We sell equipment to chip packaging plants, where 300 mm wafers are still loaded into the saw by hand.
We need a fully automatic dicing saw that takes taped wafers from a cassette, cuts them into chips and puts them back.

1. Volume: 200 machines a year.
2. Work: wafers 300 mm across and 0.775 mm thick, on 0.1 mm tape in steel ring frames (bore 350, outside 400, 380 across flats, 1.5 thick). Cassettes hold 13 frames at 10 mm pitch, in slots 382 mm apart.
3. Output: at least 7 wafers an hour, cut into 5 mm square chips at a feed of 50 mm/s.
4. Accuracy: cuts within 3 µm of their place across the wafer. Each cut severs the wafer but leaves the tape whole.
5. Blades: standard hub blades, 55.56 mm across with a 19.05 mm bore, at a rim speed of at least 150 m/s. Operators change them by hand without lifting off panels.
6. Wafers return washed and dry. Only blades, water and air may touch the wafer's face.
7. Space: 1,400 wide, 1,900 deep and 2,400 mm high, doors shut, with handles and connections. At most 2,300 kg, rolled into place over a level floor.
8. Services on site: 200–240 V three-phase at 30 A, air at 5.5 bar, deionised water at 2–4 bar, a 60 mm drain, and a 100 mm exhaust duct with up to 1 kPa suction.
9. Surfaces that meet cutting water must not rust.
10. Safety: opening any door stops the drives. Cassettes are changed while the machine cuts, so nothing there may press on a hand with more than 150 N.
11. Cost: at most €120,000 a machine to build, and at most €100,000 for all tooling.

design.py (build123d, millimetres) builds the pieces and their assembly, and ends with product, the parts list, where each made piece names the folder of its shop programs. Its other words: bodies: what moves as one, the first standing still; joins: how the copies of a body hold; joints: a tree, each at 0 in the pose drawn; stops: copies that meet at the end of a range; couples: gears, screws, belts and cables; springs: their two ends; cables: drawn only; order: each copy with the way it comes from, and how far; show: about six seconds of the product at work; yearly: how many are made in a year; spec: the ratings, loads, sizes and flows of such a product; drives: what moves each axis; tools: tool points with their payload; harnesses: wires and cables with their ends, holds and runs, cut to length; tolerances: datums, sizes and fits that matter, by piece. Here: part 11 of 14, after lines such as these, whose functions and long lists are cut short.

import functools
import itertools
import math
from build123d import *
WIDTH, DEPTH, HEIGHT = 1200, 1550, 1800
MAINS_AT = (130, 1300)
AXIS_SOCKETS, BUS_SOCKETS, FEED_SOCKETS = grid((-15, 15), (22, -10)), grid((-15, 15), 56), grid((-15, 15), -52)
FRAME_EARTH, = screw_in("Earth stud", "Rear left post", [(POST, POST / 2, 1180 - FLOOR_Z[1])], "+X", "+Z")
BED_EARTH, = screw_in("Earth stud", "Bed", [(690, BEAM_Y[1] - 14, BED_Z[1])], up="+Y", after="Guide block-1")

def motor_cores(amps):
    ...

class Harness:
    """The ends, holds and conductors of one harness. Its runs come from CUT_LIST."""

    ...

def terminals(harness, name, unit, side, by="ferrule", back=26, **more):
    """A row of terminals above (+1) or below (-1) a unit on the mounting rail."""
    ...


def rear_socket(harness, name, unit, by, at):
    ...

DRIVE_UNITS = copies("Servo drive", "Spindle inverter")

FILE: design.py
# The supply cable, from the gland to the main breaker
supply = Harness("Supply", "@rear upper panel complete", "sleeve")
supply.ends["site"] = {"by": "open", "at": [MAINS_AT[0], DEPTH + 90, MAINS_AT[1]], "out": [0, -1, 0]}
supply.ends["jacket"] = {"by": "strip", "at": [MAINS_AT[0], DEPTH - 35, MAINS_AT[1]], "along": [0, -1, 0]}
supply.hold("gland", (MAINS_AT[0], DEPTH + 7, MAINS_AT[1]), "-Y", by="Mains gland-1")
supply.end("breaker in", "Main breaker-1", "ferrule", (0, 65, 18), "+Y", "+X", pitch=25)
terminals(supply, "earth in", "Earth block", 1, back=36)
supply.cable(("4x6 cable", 14, motor_cores(12)), "site", "jacket", ["L1", "L2", "L3", "PE"])
supply.phases("L", "jacket", "breaker in", "6 mm2", 12)
supply.wire("PE", "jacket", 4, "earth in", 1, "6 mm2", "green-yellow")

# Mains, earth and the 24 V of the computer
mains = Harness("Mains", "@power box complete", "sleeve")
mains.end("breaker out", "Main breaker-1", "ferrule", (0, -65, 18), "-Y", "+X", pitch=25)
for name, y in (("primary", -45), ("secondary", 45)):
    mains.end(name, "Mains transformer-1", "ferrule", (75, y, 232), "+X", "+Y", pitch=16)
mains.phases("L", "breaker out", "primary", "6 mm2", 12)
mains.phases("T", "secondary", terminals(mains, "drive breaker in", "Drive breaker", -1), "6 mm2", 10)
mains.phases("F", terminals(mains, "drive breaker out", "Drive breaker", 1), terminals(mains, "contactor in", "Contactor", 1), "2.5 mm2", 10)
terminals(mains, "earth out", "Earth block", -1, pitch=8)
mains.wire("PE", "earth out", 1, "primary", 4, "6 mm2", "green-yellow")
for pin, (name, stud, out) in enumerate((("frame earth", FRAME_EARTH, "+Y"), ("bed earth", BED_EARTH, "+Y")), 2):
    mains.wire("PE", "earth out", pin, mains.end(name, stud, "ring M5", (0, 0, 4), out, "+Z"), 1, "6 mm2", "green-yellow")
feed, earth = terminals(mains, "contactor out", "Contactor", -1), "earth out"
for k, unit in reversed(list(enumerate(DRIVE_UNITS, 1))):
    mains.phases("D", feed, rear_socket(mains, f"feed {k} in", unit, "Mega-Fit 2x2", FEED_SOCKETS[0]), "2.5 mm2", 9)
    mains.wire("PE", earth, 4, f"feed {k} in", 4, "2.5 mm2", "green-yellow")
    if k > 1:
        feed = earth = rear_socket(mains, f"feed {k} on", unit, "Mega-Fit 2x2", FEED_SOCKETS[1])
terminals(mains, "supply in", "Power supply", 1)
mains.end("lamp", "Power lamp-1", "spade 4.8", (0, 0, -30), "-Z", "+X", pitch=8)
